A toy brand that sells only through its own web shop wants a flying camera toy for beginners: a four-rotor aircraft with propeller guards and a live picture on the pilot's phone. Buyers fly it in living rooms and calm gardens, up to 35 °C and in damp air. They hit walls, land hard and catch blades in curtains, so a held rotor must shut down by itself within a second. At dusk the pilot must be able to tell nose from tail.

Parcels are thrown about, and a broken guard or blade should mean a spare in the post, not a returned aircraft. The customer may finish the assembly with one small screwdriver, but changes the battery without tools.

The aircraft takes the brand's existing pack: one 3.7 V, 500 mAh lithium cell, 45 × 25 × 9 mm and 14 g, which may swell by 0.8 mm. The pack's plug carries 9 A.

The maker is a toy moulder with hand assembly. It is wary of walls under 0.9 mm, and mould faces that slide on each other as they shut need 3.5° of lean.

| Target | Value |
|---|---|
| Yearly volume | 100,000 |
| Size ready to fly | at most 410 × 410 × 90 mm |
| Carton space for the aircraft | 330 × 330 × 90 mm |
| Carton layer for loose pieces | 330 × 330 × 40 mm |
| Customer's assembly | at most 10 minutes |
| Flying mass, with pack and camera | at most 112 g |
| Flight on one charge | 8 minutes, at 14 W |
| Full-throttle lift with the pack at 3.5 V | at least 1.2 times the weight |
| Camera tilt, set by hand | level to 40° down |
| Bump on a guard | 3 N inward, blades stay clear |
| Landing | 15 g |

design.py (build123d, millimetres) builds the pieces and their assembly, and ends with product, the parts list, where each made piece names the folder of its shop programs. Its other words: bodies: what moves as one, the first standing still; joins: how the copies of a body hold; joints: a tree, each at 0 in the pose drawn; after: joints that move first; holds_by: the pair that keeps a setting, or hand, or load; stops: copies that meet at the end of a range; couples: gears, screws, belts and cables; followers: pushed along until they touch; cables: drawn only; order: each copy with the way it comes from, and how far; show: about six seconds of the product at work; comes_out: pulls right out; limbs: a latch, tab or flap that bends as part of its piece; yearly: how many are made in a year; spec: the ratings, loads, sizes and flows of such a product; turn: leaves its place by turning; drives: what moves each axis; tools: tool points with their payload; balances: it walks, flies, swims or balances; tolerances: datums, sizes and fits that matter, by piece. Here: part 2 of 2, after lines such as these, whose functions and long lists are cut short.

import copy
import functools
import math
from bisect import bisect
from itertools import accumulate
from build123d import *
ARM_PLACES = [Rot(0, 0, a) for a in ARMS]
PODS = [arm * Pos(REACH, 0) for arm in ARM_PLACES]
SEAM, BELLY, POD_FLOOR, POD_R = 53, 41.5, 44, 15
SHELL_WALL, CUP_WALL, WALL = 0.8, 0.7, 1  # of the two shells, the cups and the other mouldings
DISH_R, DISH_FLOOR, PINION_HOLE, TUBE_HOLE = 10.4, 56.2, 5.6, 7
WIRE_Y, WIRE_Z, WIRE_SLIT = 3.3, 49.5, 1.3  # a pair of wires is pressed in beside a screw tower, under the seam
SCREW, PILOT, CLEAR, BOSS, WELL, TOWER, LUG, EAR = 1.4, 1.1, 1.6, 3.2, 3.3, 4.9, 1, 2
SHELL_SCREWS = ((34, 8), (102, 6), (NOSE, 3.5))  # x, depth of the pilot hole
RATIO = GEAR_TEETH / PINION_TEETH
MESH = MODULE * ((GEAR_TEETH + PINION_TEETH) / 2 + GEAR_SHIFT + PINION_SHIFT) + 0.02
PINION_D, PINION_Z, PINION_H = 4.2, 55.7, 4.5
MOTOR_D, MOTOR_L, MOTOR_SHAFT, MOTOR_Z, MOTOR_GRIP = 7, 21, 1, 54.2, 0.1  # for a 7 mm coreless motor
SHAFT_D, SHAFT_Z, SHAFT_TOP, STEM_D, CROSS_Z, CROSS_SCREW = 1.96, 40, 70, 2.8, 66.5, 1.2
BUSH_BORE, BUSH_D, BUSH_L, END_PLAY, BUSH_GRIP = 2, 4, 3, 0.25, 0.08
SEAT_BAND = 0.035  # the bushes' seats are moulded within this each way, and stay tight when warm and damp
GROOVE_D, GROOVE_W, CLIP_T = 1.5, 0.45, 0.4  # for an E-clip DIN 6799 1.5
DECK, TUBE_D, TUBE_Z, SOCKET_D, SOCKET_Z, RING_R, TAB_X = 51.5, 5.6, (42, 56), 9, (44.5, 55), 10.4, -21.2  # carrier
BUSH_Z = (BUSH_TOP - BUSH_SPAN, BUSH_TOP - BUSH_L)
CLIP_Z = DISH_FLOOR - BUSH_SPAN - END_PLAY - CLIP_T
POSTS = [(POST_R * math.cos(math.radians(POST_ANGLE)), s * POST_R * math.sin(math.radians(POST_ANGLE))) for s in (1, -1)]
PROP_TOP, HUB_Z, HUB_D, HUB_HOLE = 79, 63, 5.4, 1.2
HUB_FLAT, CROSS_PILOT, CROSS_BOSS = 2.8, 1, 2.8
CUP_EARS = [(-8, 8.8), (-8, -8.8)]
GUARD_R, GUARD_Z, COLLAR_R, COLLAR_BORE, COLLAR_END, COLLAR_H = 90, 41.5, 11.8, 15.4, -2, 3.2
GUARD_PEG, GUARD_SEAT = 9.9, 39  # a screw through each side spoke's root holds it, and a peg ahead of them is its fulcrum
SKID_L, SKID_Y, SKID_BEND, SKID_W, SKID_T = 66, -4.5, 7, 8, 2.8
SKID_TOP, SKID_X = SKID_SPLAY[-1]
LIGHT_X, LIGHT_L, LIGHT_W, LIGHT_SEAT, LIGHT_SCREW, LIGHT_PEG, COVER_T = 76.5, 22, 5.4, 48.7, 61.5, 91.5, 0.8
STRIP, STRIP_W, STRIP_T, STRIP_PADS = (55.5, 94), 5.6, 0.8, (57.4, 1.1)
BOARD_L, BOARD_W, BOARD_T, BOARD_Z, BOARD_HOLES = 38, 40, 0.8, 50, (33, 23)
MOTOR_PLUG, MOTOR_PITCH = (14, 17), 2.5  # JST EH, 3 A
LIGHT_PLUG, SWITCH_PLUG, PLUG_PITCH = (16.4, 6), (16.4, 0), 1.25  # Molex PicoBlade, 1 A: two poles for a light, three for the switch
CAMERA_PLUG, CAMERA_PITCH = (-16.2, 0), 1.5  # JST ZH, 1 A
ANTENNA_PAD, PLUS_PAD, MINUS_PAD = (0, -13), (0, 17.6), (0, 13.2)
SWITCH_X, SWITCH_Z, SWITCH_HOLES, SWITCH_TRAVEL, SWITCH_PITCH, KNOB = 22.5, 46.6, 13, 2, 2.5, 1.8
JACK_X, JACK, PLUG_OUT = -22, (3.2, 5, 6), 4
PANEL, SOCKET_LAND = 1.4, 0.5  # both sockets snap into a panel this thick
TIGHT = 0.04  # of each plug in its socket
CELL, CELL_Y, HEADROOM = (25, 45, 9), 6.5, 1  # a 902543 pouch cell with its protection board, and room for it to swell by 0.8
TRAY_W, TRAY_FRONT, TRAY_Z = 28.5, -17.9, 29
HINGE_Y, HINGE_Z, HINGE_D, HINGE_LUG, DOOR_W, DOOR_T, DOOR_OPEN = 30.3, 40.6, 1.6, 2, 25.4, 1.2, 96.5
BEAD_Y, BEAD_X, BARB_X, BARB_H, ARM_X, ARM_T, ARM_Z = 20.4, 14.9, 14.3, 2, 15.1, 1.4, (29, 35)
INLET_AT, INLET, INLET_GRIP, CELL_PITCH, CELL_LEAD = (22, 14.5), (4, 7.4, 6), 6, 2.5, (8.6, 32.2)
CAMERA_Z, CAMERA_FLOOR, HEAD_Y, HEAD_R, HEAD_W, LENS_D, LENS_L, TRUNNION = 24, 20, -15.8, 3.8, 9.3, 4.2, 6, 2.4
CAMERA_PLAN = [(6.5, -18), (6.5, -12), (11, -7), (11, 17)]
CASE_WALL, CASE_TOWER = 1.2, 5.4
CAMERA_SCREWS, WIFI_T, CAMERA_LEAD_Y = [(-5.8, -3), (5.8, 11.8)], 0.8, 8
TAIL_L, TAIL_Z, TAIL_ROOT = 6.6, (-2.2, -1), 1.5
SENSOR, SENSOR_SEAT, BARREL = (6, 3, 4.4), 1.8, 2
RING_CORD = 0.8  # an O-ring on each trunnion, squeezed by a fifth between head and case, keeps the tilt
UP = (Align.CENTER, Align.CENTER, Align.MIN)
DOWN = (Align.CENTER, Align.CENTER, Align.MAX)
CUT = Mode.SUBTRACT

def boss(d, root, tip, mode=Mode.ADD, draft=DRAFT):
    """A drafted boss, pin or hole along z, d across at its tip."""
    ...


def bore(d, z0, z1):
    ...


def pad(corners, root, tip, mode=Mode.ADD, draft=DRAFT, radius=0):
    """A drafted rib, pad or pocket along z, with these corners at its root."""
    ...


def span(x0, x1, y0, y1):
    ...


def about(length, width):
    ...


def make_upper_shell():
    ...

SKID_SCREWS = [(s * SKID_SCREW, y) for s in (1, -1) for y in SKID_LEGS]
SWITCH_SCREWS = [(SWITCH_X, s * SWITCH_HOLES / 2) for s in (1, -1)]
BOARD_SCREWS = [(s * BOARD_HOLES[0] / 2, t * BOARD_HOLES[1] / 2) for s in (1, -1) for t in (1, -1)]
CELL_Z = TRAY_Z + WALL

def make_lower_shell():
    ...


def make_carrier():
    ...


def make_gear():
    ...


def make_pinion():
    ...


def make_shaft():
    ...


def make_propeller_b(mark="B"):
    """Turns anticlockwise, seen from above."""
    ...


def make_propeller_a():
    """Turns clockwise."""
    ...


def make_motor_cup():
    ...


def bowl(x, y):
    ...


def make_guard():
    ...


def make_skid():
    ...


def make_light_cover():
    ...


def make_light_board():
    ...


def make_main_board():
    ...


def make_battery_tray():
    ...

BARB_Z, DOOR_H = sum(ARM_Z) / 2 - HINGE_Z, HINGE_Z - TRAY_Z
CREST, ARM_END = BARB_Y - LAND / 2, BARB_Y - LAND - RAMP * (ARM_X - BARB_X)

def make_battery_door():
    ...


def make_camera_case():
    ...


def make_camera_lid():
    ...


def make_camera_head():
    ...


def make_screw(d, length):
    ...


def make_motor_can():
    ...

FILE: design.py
def make_motor_rotor():  # the shaft alone, without its winding and the knurl of 1.08 on its end
    with BuildPart() as rotor:
        boss(MOTOR_SHAFT, 2 - MOTOR_L, PINION_Z + PINION_H - MOTOR_Z, draft=0)
    return rotor.part


def make_bush():
    with BuildPart() as bush:
        Cylinder(BUSH_D / 2, BUSH_L, align=UP)
        chamfer(bush.edges().filter_by(GeomType.CIRCLE), 0.2)
        bore(BUSH_BORE, 0, BUSH_L)
    return bush.part


def make_clip():
    with BuildPart() as clip:
        with BuildSketch():
            Circle(2)
            Circle(GROOVE_D / 2, mode=CUT)
            Polygon((0, 0.64), (-0.6, 0.64), (-2.1, 1), (-2.1, -1), (-0.6, -0.64), (0, -0.64), align=None, mode=CUT)
        extrude(amount=CLIP_T)
    return clip.part


def make_cell():
    with BuildPart() as cell:
        Box(*CELL, align=UP)
        fillet(cell.edges(), 1.2)
    return cell.part


def make_switch():
    with BuildPart() as switch:
        pad(about(3.9, SWITCH_HOLES + 4), 0, 0.4, draft=0, radius=1)
        pad(about(3.9, 8.6), 0.4, 3.9, draft=0)
        with GridLocations(0, SWITCH_PITCH, 1, 3):
            pad(about(0.8, 0.4), 3.9, 5.9, draft=0)
        with GridLocations(0, SWITCH_HOLES, 1, 2):
            bore(CLEAR, 0, 0.4)
        pad(about(KNOB + 0.1, KNOB + SWITCH_TRAVEL), 0, 2.5, CUT, 0)
    return switch.part


def make_switch_knob():
    with BuildPart() as knob:
        pad(about(KNOB, KNOB), 2.5, BELLY - 1.5 - SWITCH_Z, draft=0)
    return knob.part


def socket_shell(length, width, high):
    """It goes through a panel on z = 0 from below, up to its flange, and two wings spring out behind the panel."""
    y, wing, catch = width / 2, 0.45, PANEL + 0.2
    with BuildPart() as socket:
        Box(length, width, high, align=UP)
        Box(length, width + 2 * SOCKET_LAND, PANEL - 0.2, align=UP)
        Box(length + 1.6, width + 2.6, 0.6, align=DOWN)
        with BuildSketch(Plane.YZ):
            Polygon((y, high), (y - wing, high), (y, high - 0.8), (y + SOCKET_LAND + 0.1, catch), (y + SOCKET_LAND + 0.1 + wing, catch), (y + wing, high - 0.8), align=None)
            mirror(about=Plane.YZ)
        extrude(amount=length / 2 - 0.5, both=True)
    return socket.part


def plug_nose(length, width, z0, z1, mode):
    """One corner is cut off, as a key."""
    x, y = length / 2 - 0.5, width / 2 - 0.5
    pad([(-x, -y), (x, -y), (x, y - 0.7), (x - 0.7, y), (-x, y)], z0, z1, mode, 0)


def make_camera_socket():
    length, width, high = JACK
    with BuildPart() as socket:
        add(socket_shell(*JACK))
        plug_nose(length - TIGHT, width - TIGHT, -PLUG_OUT, high - 2, CUT)
    return socket.part


def make_camera_plug():
    with BuildPart() as plug:
        plug_nose(*JACK[:2], -PLUG_OUT, JACK[2] - 2, Mode.ADD)
    return plug.part


INLET_MOUTH = PANEL - INLET[2]


def make_battery_socket():
    """It hangs on the main board's lead, and snaps in from inside with the board."""
    length, width, _ = INLET
    with BuildPart() as socket:
        add(socket_shell(*INLET).mirror(Plane.XY.offset(PANEL / 2)))
        plug_nose(length - TIGHT, width - TIGHT, INLET_MOUTH, PANEL - 2, CUT)
    return socket.part


def make_battery_plug():
    """Its grip stands well clear of the belly, and ends in a rib."""
    length, width, _ = INLET
    end = INLET_MOUTH - INLET_GRIP
    with BuildPart() as plug:
        plug_nose(length, width, INLET_MOUTH, PANEL - 2, Mode.ADD)
        pad(about(length, width), end, INLET_MOUTH, draft=0)
        pad(about(length + 1, width + 1.6), end, end + 1, draft=0, radius=0.5)
    return plug.part


def make_wifi_board():
    with BuildPart() as board:
        pad(span(-9.3, 9.3, -6.2, 15.5), -WIFI_T / 2, WIFI_T / 2, draft=0, radius=1)
        pad(span(-3.5, 8, -2, 9), WIFI_T / 2, 2.2, draft=0)
        with Locations(*CAMERA_SCREWS):
            bore(CLEAR, -WIFI_T, WIFI_T)
    return board.part


def make_sensor():
    with BuildPart() as sensor:
        with Locations(Plane.XZ.location):
            pad(about(SENSOR[0], SENSOR[2]), SENSOR_SEAT - SENSOR[1], SENSOR_SEAT, draft=0)
            boss(BARREL, SENSOR_SEAT, LENS_L - 0.4, draft=0)
    return sensor.part


def make_ring():
    with BuildPart() as ring:
        Torus((TRUNNION + RING_CORD) / 2, RING_CORD / 2)
    return ring.part


RING_X = (HEAD_W / 2 + CAMERA_PLAN[0][0] - CASE_WALL) / 2 - 0.03
FLIP = Rot(180, 0, 0)
STRIP_Z = LIGHT_SEAT + COVER_T + STRIP_T
CROSS_SIDES = (-1, 1, -1, 1)  # the cross screw's head lies on the side of the leading edge

if __name__ == "__main__":
    screw_4, screw_5, screw_8, cross_screw = make_screw(SCREW, 4), make_screw(SCREW, 5), make_screw(SCREW, 8), make_screw(CROSS_SCREW, 5)
    carrier, bush, can, rotor, pinion, gear, shaft, clip = make_carrier(), make_bush(), make_motor_can(), make_motor_rotor(), make_pinion(), make_gear(), make_shaft(), make_clip()
    propeller_a, propeller_b, cup, guard, skid = make_propeller_a(), make_propeller_b(), make_motor_cup(), make_guard(), make_skid()
    cover, strip = make_light_cover(), make_light_board()
    assembly = Compound(children=[
        Location() * make_lower_shell(),  # Lower shell-1
        Location() * make_upper_shell(),  # Upper shell-1
        *[arm * Pos(x, 0, SEAM - LUG) * FLIP * screw_4 for arm in ARM_PLACES for x, _ in SHELL_SCREWS],  # Shell screw
        *[pod * carrier for pod in PODS],  # Carrier
        *[pod * Pos(TAB_X, 0, DECK + LUG) * screw_4 for pod in PODS],  # Carrier screw
        *[pod * Pos(0, 0, z) * bush for pod in PODS for z in BUSH_Z],  # Bush
        *[pod * Pos(-MESH, 0, MOTOR_Z) * can for pod in PODS],  # Motor can
        *[pod * Pos(-MESH, 0, MOTOR_Z) * rotor for pod in PODS],  # Motor rotor
        *[pod * Pos(-MESH, 0, PINION_Z) * pinion for pod in PODS],  # Pinion
        *[pod * Pos(0, 0, DISH_FLOOR) * gear for pod in PODS],  # Gear
        *[pod * Pos(0, 0, SHAFT_Z) * shaft for pod in PODS],  # Rotor shaft
        *[pod * Pos(0, 0, CLIP_Z) * clip for pod in PODS],  # Shaft clip
        *[pod * propeller_a for pod in PODS[::2]],  # Propeller A
        *[pod * propeller_b for pod in PODS[1::2]],  # Propeller B
        *[pod * Pos(0, s * HUB_FLAT, CROSS_Z) * Rot(-90 * s, 0, 0) * cross_screw for pod, s in zip(PODS, CROSS_SIDES)],  # Propeller screw
        *[pod * cup for pod in PODS],  # Motor cup
        *[pod * Pos(x, y, POD_FLOOR - EAR) * FLIP * screw_5 for pod in PODS for x, y in CUP_EARS],  # Cup screw
        *[pod * guard for pod in PODS],  # Guard
        *[pod * Pos(x, y, GUARD_SEAT) * FLIP * screw_8 for pod in PODS for x, y in POSTS],  # Guard screw
        *[Pos(0, SKID_Y) * Rot(0, 0, a) * skid for a in (0, 180)],  # Skid
        *[Pos(x, y, SKID_TOP - EAR) * FLIP * screw_5 for x, y in SKID_SCREWS],  # Skid screw
        *[arm * Pos(LIGHT_X, 0) * cover for arm in ARM_PLACES],  # Light cover
        *[arm * Pos(LIGHT_X, 0, STRIP_Z) * FLIP * strip for arm in ARM_PLACES[:2]],  # Blue light board
        *[arm * Pos(LIGHT_X, 0, STRIP_Z) * FLIP * strip for arm in ARM_PLACES[2:]],  # Red light board
        *[arm * Pos(LIGHT_SCREW, 0, STRIP_Z) * screw_5 for arm in ARM_PLACES],  # Light screw
        Pos(0, 0, BOARD_Z) * make_main_board(),  # Main board-1
        *[Pos(x, y, BOARD_Z + BOARD_T) * screw_4 for x, y in BOARD_SCREWS],  # Board screw
        Pos(SWITCH_X, 0, SWITCH_Z) * make_switch(),  # Power switch-1
        Pos(SWITCH_X, -SWITCH_TRAVEL / 2, SWITCH_Z) * make_switch_knob(),  # Switch knob-1
        *[Pos(x, y, SWITCH_Z + 0.4) * screw_4 for x, y in SWITCH_SCREWS],  # Switch screw
        Location() * make_battery_tray(),  # Battery tray-1
        *[Pos(x, y, BELLY - LUG) * FLIP * screw_4 for x, y in BOARD_SCREWS],  # Tray screw
        Pos(0, HINGE_Y, HINGE_Z) * make_battery_door(),  # Battery door-1
        Pos(0, CELL_Y, CELL_Z) * make_cell(),  # Battery-1
        Pos(*INLET_AT, BELLY) * make_battery_socket(),  # Battery socket-1
        Pos(*INLET_AT, BELLY) * make_battery_plug(),  # Battery plug-1
        Pos(JACK_X, 0, BELLY) * make_camera_socket(),  # Camera socket-1
        Pos(JACK_X, 0, BELLY) * make_camera_plug(),  # Camera plug-1
        Location() * make_camera_case(),  # Camera case-1
        Location() * make_camera_lid(),  # Camera lid-1
        Pos(0, HEAD_Y, CAMERA_Z) * make_camera_head(),  # Camera head-1
        Pos(0, HEAD_Y, CAMERA_Z) * make_sensor(),  # Camera sensor-1
        *[Pos(s * RING_X, HEAD_Y, CAMERA_Z) * Rot(0, 90, 0) * make_ring() for s in (1, -1)],  # Friction ring
        Pos(0, 0, CAMERA_Z) * make_wifi_board(),  # WiFi board-1
        *[Pos(x, y, CAMERA_Z - WIFI_T / 2 - LUG) * FLIP * screw_5 for x, y in CAMERA_SCREWS],  # Camera screw
    ])


def moulded(name, material, finish):
    return {name: {"folder": name.lower().replace(" ", "_"), "material": material, "finish": finish}}


def copies(name, count):
    return [f"{name}-{n}" for n in range(1, count + 1)]


def of_arm(name, n, each):
    return copies(name, n * each)[-each:]


def xyz(place, *point):
    return [round(v, 3) for v in (place * Pos(*point)).position]


def way(place, *direction):
    return [round(v, 3) for v in (place * Pos(*direction)).position - place.position]


def lead(d, colour, *points):
    """A wire on the airframe through (point, direction), or (point, direction, place of an arm or pod)."""
    spots = [(point, direction, place[0] if place else Location()) for point, direction, *place in points]
    return {"d": d, "finish": f"{colour} plastic", "through": [["airframe", xyz(place, *point), way(place, *direction)] for point, direction, place in spots]}


RISE, FALL, BOARD_TOP = (0, 0, 1), (0, 0, -1), BOARD_Z + BOARD_T


def arm_leads(n):
    """Two wires to the arm's motor, which are clipped on one side of the shell's towers, and two to its light, clipped on the other."""
    arm, pod, wires = ARM_PLACES[n], PODS[n], []
    sx, sy = (math.copysign(1, v) for v in way(arm, 1, 0, 0)[:2])
    flank, (first, second) = sx * sy, (x for x, _ in SHELL_SCREWS[:2])
    # Seen on its shaft, a motor with red and blue leads turns clockwise, one with white and black anticlockwise; its rotor turns the other way
    for s, colour in zip((1, -1), ("red", "blue") if n % 2 else ("white", "black")):
        clipped = flank * (WIRE_Y - s * 0.3)
        wires.append(lead(
            0.7, colour,
            ((sx * (MOTOR_PLUG[0] + s * MOTOR_PITCH / 2), sy * MOTOR_PLUG[1], BOARD_TOP), RISE),
            ((25.5, flank * (WIRE_Y - 0.5 - s * 0.8), 61), (1, flank * 0.1, 0), arm),
            ((29.5, clipped, 54.5), (0.15, 0, -1), arm),
            ((first, clipped, WIRE_Z + s * 0.25), (1, 0, 0), arm),
            ((70, flank * 4, 50.6 + s * 0.4), (1, 0, 0), arm),
            ((96, clipped + flank * 0.4, WIRE_Z + s * 0.25), (1, 0, 0), arm),
            ((second, clipped, WIRE_Z + s * 0.25), (1, 0, 0), arm),
            ((-15, flank * 5.3, 49.5 + s * 0.4), (1, flank * 0.15, 0), pod),
            ((-9.5, flank * 5.4, 48.6 + s * 0.4), (1, -flank * 0.15, -0.5), pod),
            ((-6 + s * 0.4, flank * 4, 44), (0.1, -flank * 0.25, -1), pod),
            ((-6.4, flank * (0.6 + s * 1.6), 33), (-0.05, -flank * 0.3, -1), pod),
            ((-9.7, flank * s * 1.8, 29.7), (-1, 0, 0), pod),
            ((-MESH - 1.6, flank * s * 1.7, MOTOR_Z - MOTOR_L), RISE, pod)))
    for s, colour in ((1, "red"), (-1, "black")):
        clipped = -flank * (WIRE_Y + s * 0.3)
        wires.append(lead(
            0.6, colour,
            ((sx * LIGHT_PLUG[0], sy * (LIGHT_PLUG[1] + s * PLUG_PITCH / 2), BOARD_TOP), RISE),
            ((21, -flank * (6.2 - s * 0.5), 58 + s * 0.4), (1, flank * 0.3, 0), arm),
            ((28.5, clipped, 53), (0.5, 0, -1), arm),
            ((first, clipped, WIRE_Z), (1, 0, 0), arm),
            ((53, -s * STRIP_PADS[1], 53.5 + s * 0.4), (1, 0, 0), arm),
            ((STRIP_PADS[0], -s * STRIP_PADS[1], STRIP_Z), FALL, arm)))
    return wires


def body_leads():
    inlet_top, jack_top, plug_end, pins, half = BELLY + PANEL + 0.6, BELLY + JACK[2], BELLY - PLUG_OUT, SWITCH_Z + 5.9, CELL_PITCH / 2
    (inlet_x, inlet_y), (out_x, out_z), grip_end = INLET_AT, CELL_LEAD, BELLY + INLET_MOUTH - INLET_GRIP
    wires = [
        lead(1.4, "black", ((inlet_x, inlet_y - half, inlet_top), RISE), ((20.5, 12, 56), (-0.3, -0.1, 1)), ((11, 11, 63.5), (-1, 0, 0)), ((*MINUS_PAD, BOARD_TOP), FALL)),
        lead(1.4, "red", ((inlet_x, inlet_y + half, inlet_top), RISE), ((16.5, 22.5, 49), (-1, 0.5, 0.3)), ((4, 21.5, 58), (-1, -0.7, 0)), ((*PLUS_PAD, BOARD_TOP), FALL)),
        *(lead(0.6, "red", ((SWITCH_PLUG[0], y, BOARD_TOP), RISE), ((19.5, (y + pin) / 2, 58), (1, 0, 0)), ((SWITCH_X, pin, pins), FALL))
          for y, pin in ((0, 0), (-PLUG_PITCH, -SWITCH_PITCH))),
        # The antenna: a quarter wave of wire with a free end
        lead(0.6, "grey", ((*ANTENNA_PAD, BOARD_TOP), RISE), ((0, -17, 57), (0, -1, 0.2)), ((-4, -27, 58), (-1, -0.7, 0)), ((-15, -31, 57), (-1, -0.3, 0))),
        {"d": 0.3, "finish": "orange plastic", "through": [["camera head", [0, HEAD_Y + SENSOR[1] - SENSOR_SEAT, CAMERA_Z], [0, 1, 0]], ["airframe", [0, -9, CAMERA_Z + 2], [0, 1, 0]],
                                                          ["airframe", [0, -4, CAMERA_Z + WIFI_T / 2], [0, 1, -0.6]]]},
    ]
    for s, colour in ((1, "red"), (-1, "black")):
        y = s * PLUG_PITCH / 2
        wires += [
            lead(1.4, colour, ((out_x + s * 0.75, CELL_Y + CELL[1] / 2, out_z), (0, 1, 0)), ((15.3, 37 - s * 0.75, out_z - 0.5), (1, 0, -0.2)),
                 ((inlet_x - s * 0.75, 22, grip_end - 6 + s * 0.75), (0, -1, 0)), ((inlet_x, inlet_y + s * half, grip_end), RISE)),
            lead(0.6, colour, ((CAMERA_PLUG[0], s * CAMERA_PITCH / 2, BOARD_TOP), RISE), ((-19.2, y, 58), (-1, 0, 0)), ((JACK_X, y, 54.5), FALL), ((JACK_X, y, jack_top), FALL)),
            lead(0.6, colour, ((JACK_X, y, plug_end), FALL), ((-19.5, 6 + y, 28), (0.5, 0.4, -0.7)), ((-11, CAMERA_LEAD_Y + 0.6 * y, CAMERA_Z + 1.4), (1, 0, 0)),
                 ((-5.5, CAMERA_LEAD_Y + y, CAMERA_Z + WIFI_T / 2), (1, 0, -0.5))),
        ]
    return wires


RED, WHITE = "#d90d12 plastic", "white plastic"
MOTOR = "coreless DC motor 7 x 21, 3.7 V, 16000 rpm/V, 0.66 ohm, 1 mm shaft with knurled end"  # two are timed for each way of turning, under one name
SWITCH = "miniature slide switch SPDT 0.5 A 50 V DC with two ears"
MOTOR_RATED, MOTOR_CONSTANT, STAGE = 0.0008, 0.0006, 0.9  # N m for good, N m an ampere, and the share that the gears pass
MOTOR_LIMIT, TOP_RPM = 1.7, 4500  # amperes to which the board holds each motor, and the rotor's speed there
ROTORS = range(1, 5)
PROPELLERS = ["Propeller A-1", "Propeller B-1", "Propeller A-2", "Propeller B-2"]
CELL_PLAY = round(CELL_Y - CELL[1] / 2 - TRAY_FRONT - WALL - (BELLY - CELL_Z - 1) * math.tan(math.radians(1)), 2)
CATCHES = (("right catch", 1), ("left catch", -1))
STRIPS = copies("Blue light board", 2) + copies("Red light board", 2)
ABOVE, BELOW = {"from": [0, 0, 1], "travel": 45}, {"from": [0, 0, -1], "travel": 45}
TILT_UP = math.degrees(math.asin((CAMERA_Z - CAMERA_FLOOR - CASE_WALL) / math.hypot(TAIL_L, TAIL_Z[0])) + math.atan(TAIL_Z[0] / TAIL_L))
TILT_DOWN = math.degrees(math.asin((TRAY_Z - WALL - CAMERA_Z) / math.hypot(TAIL_L, TAIL_Z[1])) - math.atan(TAIL_Z[1] / TAIL_L))


def spin(turns):
    return {f"rotor {n}": 360 * turns * (-1) ** n for n in ROTORS}


product = {
    "name": "LH-X10 toy FPV quadcopter",
    "yearly": 100000,
    "pieces": {
        **moulded("Upper shell", "ABS", RED), **moulded("Lower shell", "ABS", WHITE), **moulded("Motor cup", "PP", WHITE),
        **moulded("Battery tray", "ABS", WHITE), **moulded("Battery door", "ABS", WHITE),
        **moulded("Camera case", "ABS", WHITE), **moulded("Camera lid", "ABS", WHITE), **moulded("Camera head", "ABS", WHITE),
        **moulded("Propeller A", "PP", WHITE), **moulded("Propeller B", "PP", WHITE), **moulded("Guard", "PP", WHITE), **moulded("Skid", "PP", WHITE),
        **moulded("Carrier", "acetal (POM)", "black plastic"), **moulded("Pinion", "PA6", "#ecdfc4 plastic"), **moulded("Gear", "acetal (POM)", "#e3cfc0 plastic"),
        **moulded("Light cover", "PS", "clear"),
        "Rotor shaft": {"folder": "rotor_shaft", "material": "stainless steel 304", "finish": "stainless steel"},
        "Main board": {"folder": "main_board", "material": "FR4", "finish": "green plastic"},
        "Blue light board": {"folder": "blue_light_board", "material": "FR4", "finish": "white plastic"},
        "Red light board": {"folder": "red_light_board", "material": "FR4", "finish": "white plastic"},
        "Motor can": {"bought": MOTOR, "finish": "nickel steel", "material": "steel", "grams": 3.1},
        "Motor rotor": {"bought": MOTOR, "finish": "steel", "material": "steel", "grams": 0.15},
        "Bush": {"bought": "oil-filled sintered bronze bush 2 x 4 x 3", "finish": "bronze", "material": "sintered bronze", "grams": 0.18},
        "Shaft clip": {"bought": "DIN6799 1.5"},
        "Battery": {"bought": "LiPo pouch cell 902543, 3.7 V 500 mAh 25C, 45 long with protection board and thermistor", "finish": "#c8ccd2 plastic", "grams": 14},
        "Battery socket": {"bought": "keyed two-pole snap-in panel socket 2.5 mm, 1 mm round pins, 9 A", "finish": "red plastic", "material": "PA6", "grams": 0.2},
        "Battery plug": {"bought": "keyed two-pole plug 2.5 mm with ribbed grip, 1 mm round pins, 9 A", "finish": "red plastic", "material": "PA6", "grams": 0.3},
        "Power switch": {"bought": SWITCH, "finish": "nickel steel", "material": "steel", "grams": 0.5},
        "Switch knob": {"bought": SWITCH, "finish": "black plastic", "material": "PA6", "grams": 0.05},
        "Camera socket": {"bought": "keyed two-pole snap-in panel socket 1.25 mm 1 A", "finish": WHITE, "material": "PA6", "grams": 0.1},
        "Camera plug": {"bought": "keyed two-pole plug 1.25 mm 1 A", "finish": WHITE, "material": "PA6", "grams": 0.06},
        "Friction ring": {"bought": "ORING 2.4x0.8"},
        "WiFi board": {"bought": "WiFi video module 2.4 GHz 3.7 V 0.9 W with chip antenna", "finish": "green plastic", "grams": 1.8},
        "Camera sensor": {"bought": "camera module 0.3 MP with lens and ribbon", "finish": "black plastic", "grams": 0.2},
        **{f"{name} screw": {"bought": "TAPPING 1.4x4"} for name in ("Shell", "Carrier", "Board", "Switch", "Tray")},
        **{f"{name} screw": {"bought": "TAPPING 1.4x5"} for name in ("Cup", "Skid", "Light", "Camera")},
        "Guard screw": {"bought": "TAPPING 1.4x8"}, "Propeller screw": {"bought": "TAPPING 1.2x5"},
    },
    "bodies": {
        "airframe": ["Lower shell-1"],
        **{f"rotor {n}": [f"Rotor shaft-{n}", f"Gear-{n}", f"Shaft clip-{n}", PROPELLERS[n - 1], f"Propeller screw-{n}"] for n in ROTORS},
        **{f"motor {n}": [f"Motor rotor-{n}", f"Pinion-{n}"] for n in ROTORS},
        "camera head": ["Camera head-1", "Camera sensor-1", *copies("Friction ring", 2)], "door": ["Battery door-1"], "cell": ["Battery-1"], "knob": ["Switch knob-1"],
    },
    "joins": [
        *([bush, f"Carrier-{n}", "press"] for n in ROTORS for bush in of_arm("Bush", n, 2)),
        *([f"{a}-{n}", f"{b}-{n}", "press"] for n in ROTORS for a, b in (("Motor can", "Carrier"), ("Pinion", "Motor rotor"), ("Gear", "Rotor shaft"))),
        *([f"Shaft clip-{n}", f"Rotor shaft-{n}", "snap"] for n in ROTORS),
        ["Camera lid-1", "Lower shell-1", "snap"], ["Camera sensor-1", "Camera head-1", "glue"],
        *([f"{name} socket-1", "Lower shell-1", "snap"] for name in ("Battery", "Camera")),
        # A plug is held by its contact springs and pulls out by hand
        *([f"{name} socket-1", f"{name} plug-1", "press"] for name in ("Battery", "Camera")),
    ],
    "joints": [
        *({"name": f"rotor {n}", "type": "hinge", "on": "airframe", "moves": f"rotor {n}", "at": xyz(PODS[n - 1], 0, 0, DECK), "axis": [0, 0, 1]} for n in ROTORS),
        *({"name": f"motor {n}", "type": "hinge", "on": "airframe", "moves": f"motor {n}", "at": xyz(PODS[n - 1], -MESH, 0, DECK), "axis": [0, 0, 1]} for n in ROTORS),
        {"name": "camera tilt", "type": "hinge", "on": "airframe", "moves": "camera head", "at": [0, HEAD_Y, CAMERA_Z], "axis": [1, 0, 0],
         "range": [-round(TILT_UP, 1), round(TILT_DOWN, 1)], "holds_by": ["Friction ring-1", "Camera case-1"]},
        {"name": "door", "type": "hinge", "on": "airframe", "moves": "door", "at": [0, HINGE_Y, HINGE_Z], "axis": [1, 0, 0], "range": [0, DOOR_OPEN],
         "holds_by": ["Battery door-1", "Battery tray-1"]},
        {"name": "cell", "type": "slide", "on": "airframe", "moves": "cell", "at": [0, CELL_Y, CELL_Z], "axis": [0, 1, 0], "range": [-CELL_PLAY, CELL[1] + 5],
         "after": {"door": DOOR_OPEN}, "comes_out": True},
        {"name": "switch", "type": "slide", "on": "airframe", "moves": "knob", "at": [SWITCH_X, 0, SWITCH_Z], "axis": [0, 1, 0], "range": [0, SWITCH_TRAVEL],
         "holds_by": ["Switch knob-1", "Power switch-1"]},
    ],
    "limbs": [{"name": name, "of": "Battery door-1", "box": [[s * (ARM_X + 0.2) - 2, ARM_END - 1, -DOOR_H - 1], [s * (ARM_X + 0.2) + 2, -DOOR_T / 2 - 0.3, ARM_Z[1] - HINGE_Z + 1]],
               "at": [s * (ARM_X + ARM_T / 2), HINGE_Y - DOOR_T / 2, HINGE_Z + BARB_Z], "axis": [0, 0, s], "range": [0, 5]} for name, s in CATCHES],
    "followers": [{"joint": name, "between": [name, "Battery tray-1"], "toward": -1} for name, _ in CATCHES],
    "stops": [
        {"joint": "camera tilt", "at": -round(TILT_UP, 1), "between": ["Camera head-1", "Camera case-1"]},
        {"joint": "camera tilt", "at": round(TILT_DOWN, 1), "between": ["Camera head-1", "Camera lid-1"]},
        {"joint": "door", "at": 0, "between": ["Battery door-1", "Battery tray-1"]},
        {"joint": "door", "at": DOOR_OPEN, "between": ["Battery door-1", "Lower shell-1"]},
        {"joint": "cell", "at": -CELL_PLAY, "between": ["Battery-1", "Battery tray-1"]},
        *({"joint": "switch", "at": end, "between": ["Switch knob-1", "Power switch-1"]} for end in (0, SWITCH_TRAVEL)),
    ],
    "couples": [{"follows": f"motor {n}", "drive": f"rotor {n}", "ratio": -RATIO, "between": [f"Pinion-{n}", f"Gear-{n}"]} for n in ROTORS],
    # With its wires the aircraft weighs 133 g, and hovers at 3,900 rpm, 3.7 mN m and 1.25 A a motor, pulsed at 48 kHz.
    # Full throttle lifts 1.35 times that at 3.7 V or more, where the board's limit holds it, and 1.3 times at 3.5 V
    "drives": [{"joint": f"rotor {n}", "by": [f"Motor can-{n}", f"Motor rotor-{n}"], "rated": round(MOTOR_RATED * RATIO * STAGE, 4),
                "peak": round(MOTOR_CONSTANT * MOTOR_LIMIT * RATIO * STAGE, 4), "speed": TOP_RPM * 6} for n in ROTORS],
    # The camera is the only payload, and is among the pieces
    "tools": [{"on": "Camera head-1", "at": [0, HEAD_Y - LENS_L, CAMERA_Z], "payload_kg": 0}],
    "balances": True,
    "tolerances": {"Carrier": {"features": [{"at": [0, 0, z + BUSH_L / 2], "size": [-SEAT_BAND, SEAT_BAND]} for z in BUSH_Z]}},

    # VBAT: 3.7 V, 4 A in hover and 7.2 A at most, from the protected cell (12.5 A) through its plug (9 A, 22 AWG) to J10 and J11.
    # VSW: 3.7 V and 0.3 A, from VBAT through the slide switch SW1 on two wires, for the camera and U4. 3.0 V and 30 mA from U4, for U1, U2 and U3.
    # Motors 1 to 4: from VBAT through Q6, switched low by Q1 to Q4, plugs J1 to J4 (3 A), two 28 AWG wires in each arm. U1 reads each motor's own shunt, R11 to R14,
    # and shortens the pulses to hold it to 1.7 A. A rotor that takes 1.7 A at under 60% pulse width for 0.3 s is blocked, and all four stop.
    # Lights: 30 mA a red arm and 24 mA a blue one, from VBAT, switched low by Q5, plugs J5 to J8, two wires in each arm. Camera: 0.25 A, plug J9, then the socket in the belly.
    # Motors, lights, camera and switch each have a plug of their own series or pole count, so no lead fits a socket of another kind.
    # Motion sensor U2: on the board, I2C. Radio U3: on the board, wire antenna. No brake or encoder.
    # The slide switch stops all drives: U1 loses its supply, R6 to R10 hold the gates low, and Q6, 10 milliohm, cuts all four motors from the cell.
    "cables": [*(wire for n in range(4) for wire in arm_leads(n)), *body_leads()],
    "order": [
        {"put": ["Lower shell-1"]},
        {"put": copies("Light cover", 4), **ABOVE}, {"put": STRIPS, **ABOVE}, {"put": copies("Light screw", 4), **ABOVE},
        {"put": ["Power switch-1", "Switch knob-1"], **ABOVE}, {"put": copies("Switch screw", 2), **ABOVE}, {"put": ["Camera socket-1"], **BELOW},
        *(step for n in ROTORS for step in (
            {"group": f"drive {n}", "steps": [
                {"put": [f"Carrier-{n}"]}, {"put": [f"Bush-{2 * n - 1}"], **BELOW}, {"put": [f"Bush-{2 * n}"], **ABOVE},
                {"group": f"motor {n}", "steps": [{"put": [f"Motor can-{n}", f"Motor rotor-{n}"]}, {"put": [f"Pinion-{n}"], **ABOVE}]},
                {"put": [f"@motor {n}"], **BELOW}]},
            {"put": [f"@drive {n}"], **ABOVE})),
        {"put": copies("Carrier screw", 4), **ABOVE},
        # The battery's socket comes soldered to the board's lead, and tested with it
        {"put": ["Battery socket-1", "Main board-1"], **ABOVE}, {"put": copies("Board screw", 4), **ABOVE},
        {"put": ["Upper shell-1"], **ABOVE}, {"put": copies("Shell screw", 12), **BELOW},
        *(step for n in ROTORS for step in (
            {"group": f"spindle {n}", "steps": [{"put": [f"Rotor shaft-{n}"]}, {"put": [f"Gear-{n}"], **BELOW}]},
            {"put": [f"@spindle {n}"], **ABOVE},
            {"put": [f"Shaft clip-{n}"], "from": way(PODS[n - 1], 1, 0, 0), "travel": 25})),
        {"put": copies("Motor cup", 4), **BELOW}, {"put": copies("Cup screw", 8), **BELOW},
        {"group": "bay", "steps": [{"put": ["Battery tray-1"]}, {"put": ["Battery-1"], "from": [0, 1, 0], "travel": 55},
                                    {"put": ["Battery door-1"], "turn": {"at": [0, HINGE_Y, HINGE_Z], "axis": [1, 0, 0], "angle": 90}, **ABOVE}]},
        {"put": ["@bay"], **BELOW}, {"put": copies("Tray screw", 4), **BELOW}, {"put": ["Battery plug-1"], **BELOW},
        {"put": copies("Skid", 2), **BELOW}, {"put": copies("Skid screw", 4), **BELOW},
        {"put": copies("Guard", 4), **BELOW}, {"put": copies("Guard screw", 8), **BELOW},
        {"put": PROPELLERS, **ABOVE},
        *({"put": [f"Propeller screw-{n}"], "from": way(PODS[n - 1], 0, CROSS_SIDES[n - 1], 0), "travel": 25} for n in ROTORS),
        {"group": "camera", "steps": [
            {"put": ["Camera case-1"]}, {"put": ["WiFi board-1"], **ABOVE},
            {"group": "eye", "steps": [{"put": ["Camera head-1"]}, {"put": ["Camera sensor-1"], "from": [0, 1, 0], "travel": 20},
                                       *({"put": [f"Friction ring-{n}"], "from": [s, 0, 0], "travel": 10} for n, s in ((1, 1), (2, -1)))]},
            {"put": ["@eye"], **ABOVE}, {"put": ["Camera lid-1"], **ABOVE}, {"put": copies("Camera screw", 2), **BELOW}]},
        {"put": ["@camera"], **BELOW}, {"put": ["Camera plug-1"], **BELOW},
    ],
    "show": [
        {"light": True, "seconds": 0.5},
        {"move": {**spin(1), "camera tilt": 35}, "seconds": 1.5},
        {"move": spin(8), "seconds": 3, "steady": True},
        {"move": {**spin(9), "camera tilt": 0}, "seconds": 1.2},
    ],
    "spec": {"size": [370, 370, 75], "grams": 112, "volts": 3.7, "watts": 14, "run_hours": 8 / 60, "loads": [
        *({"on": name, "newtons": 0.55, "way": [0, 0, 1], "at": xyz(pod, 0, 0, PROP_TOP)} for name, pod in zip(PROPELLERS, PODS)),
        {"on": "Battery tray-1", "newtons": 2.1, "way": [0, 0, -1], "at": [0, 0, CELL_Z]},
        {"on": "Lower shell-1", "newtons": 18, "way": [0, 0, -1], "at": [0, 0, BELLY]},
        {"on": "Guard-1", "newtons": 3, "way": way(PODS[0], -1, 0, 0), "at": xyz(PODS[0], *bowl(GUARD_R, 0))}]},
}
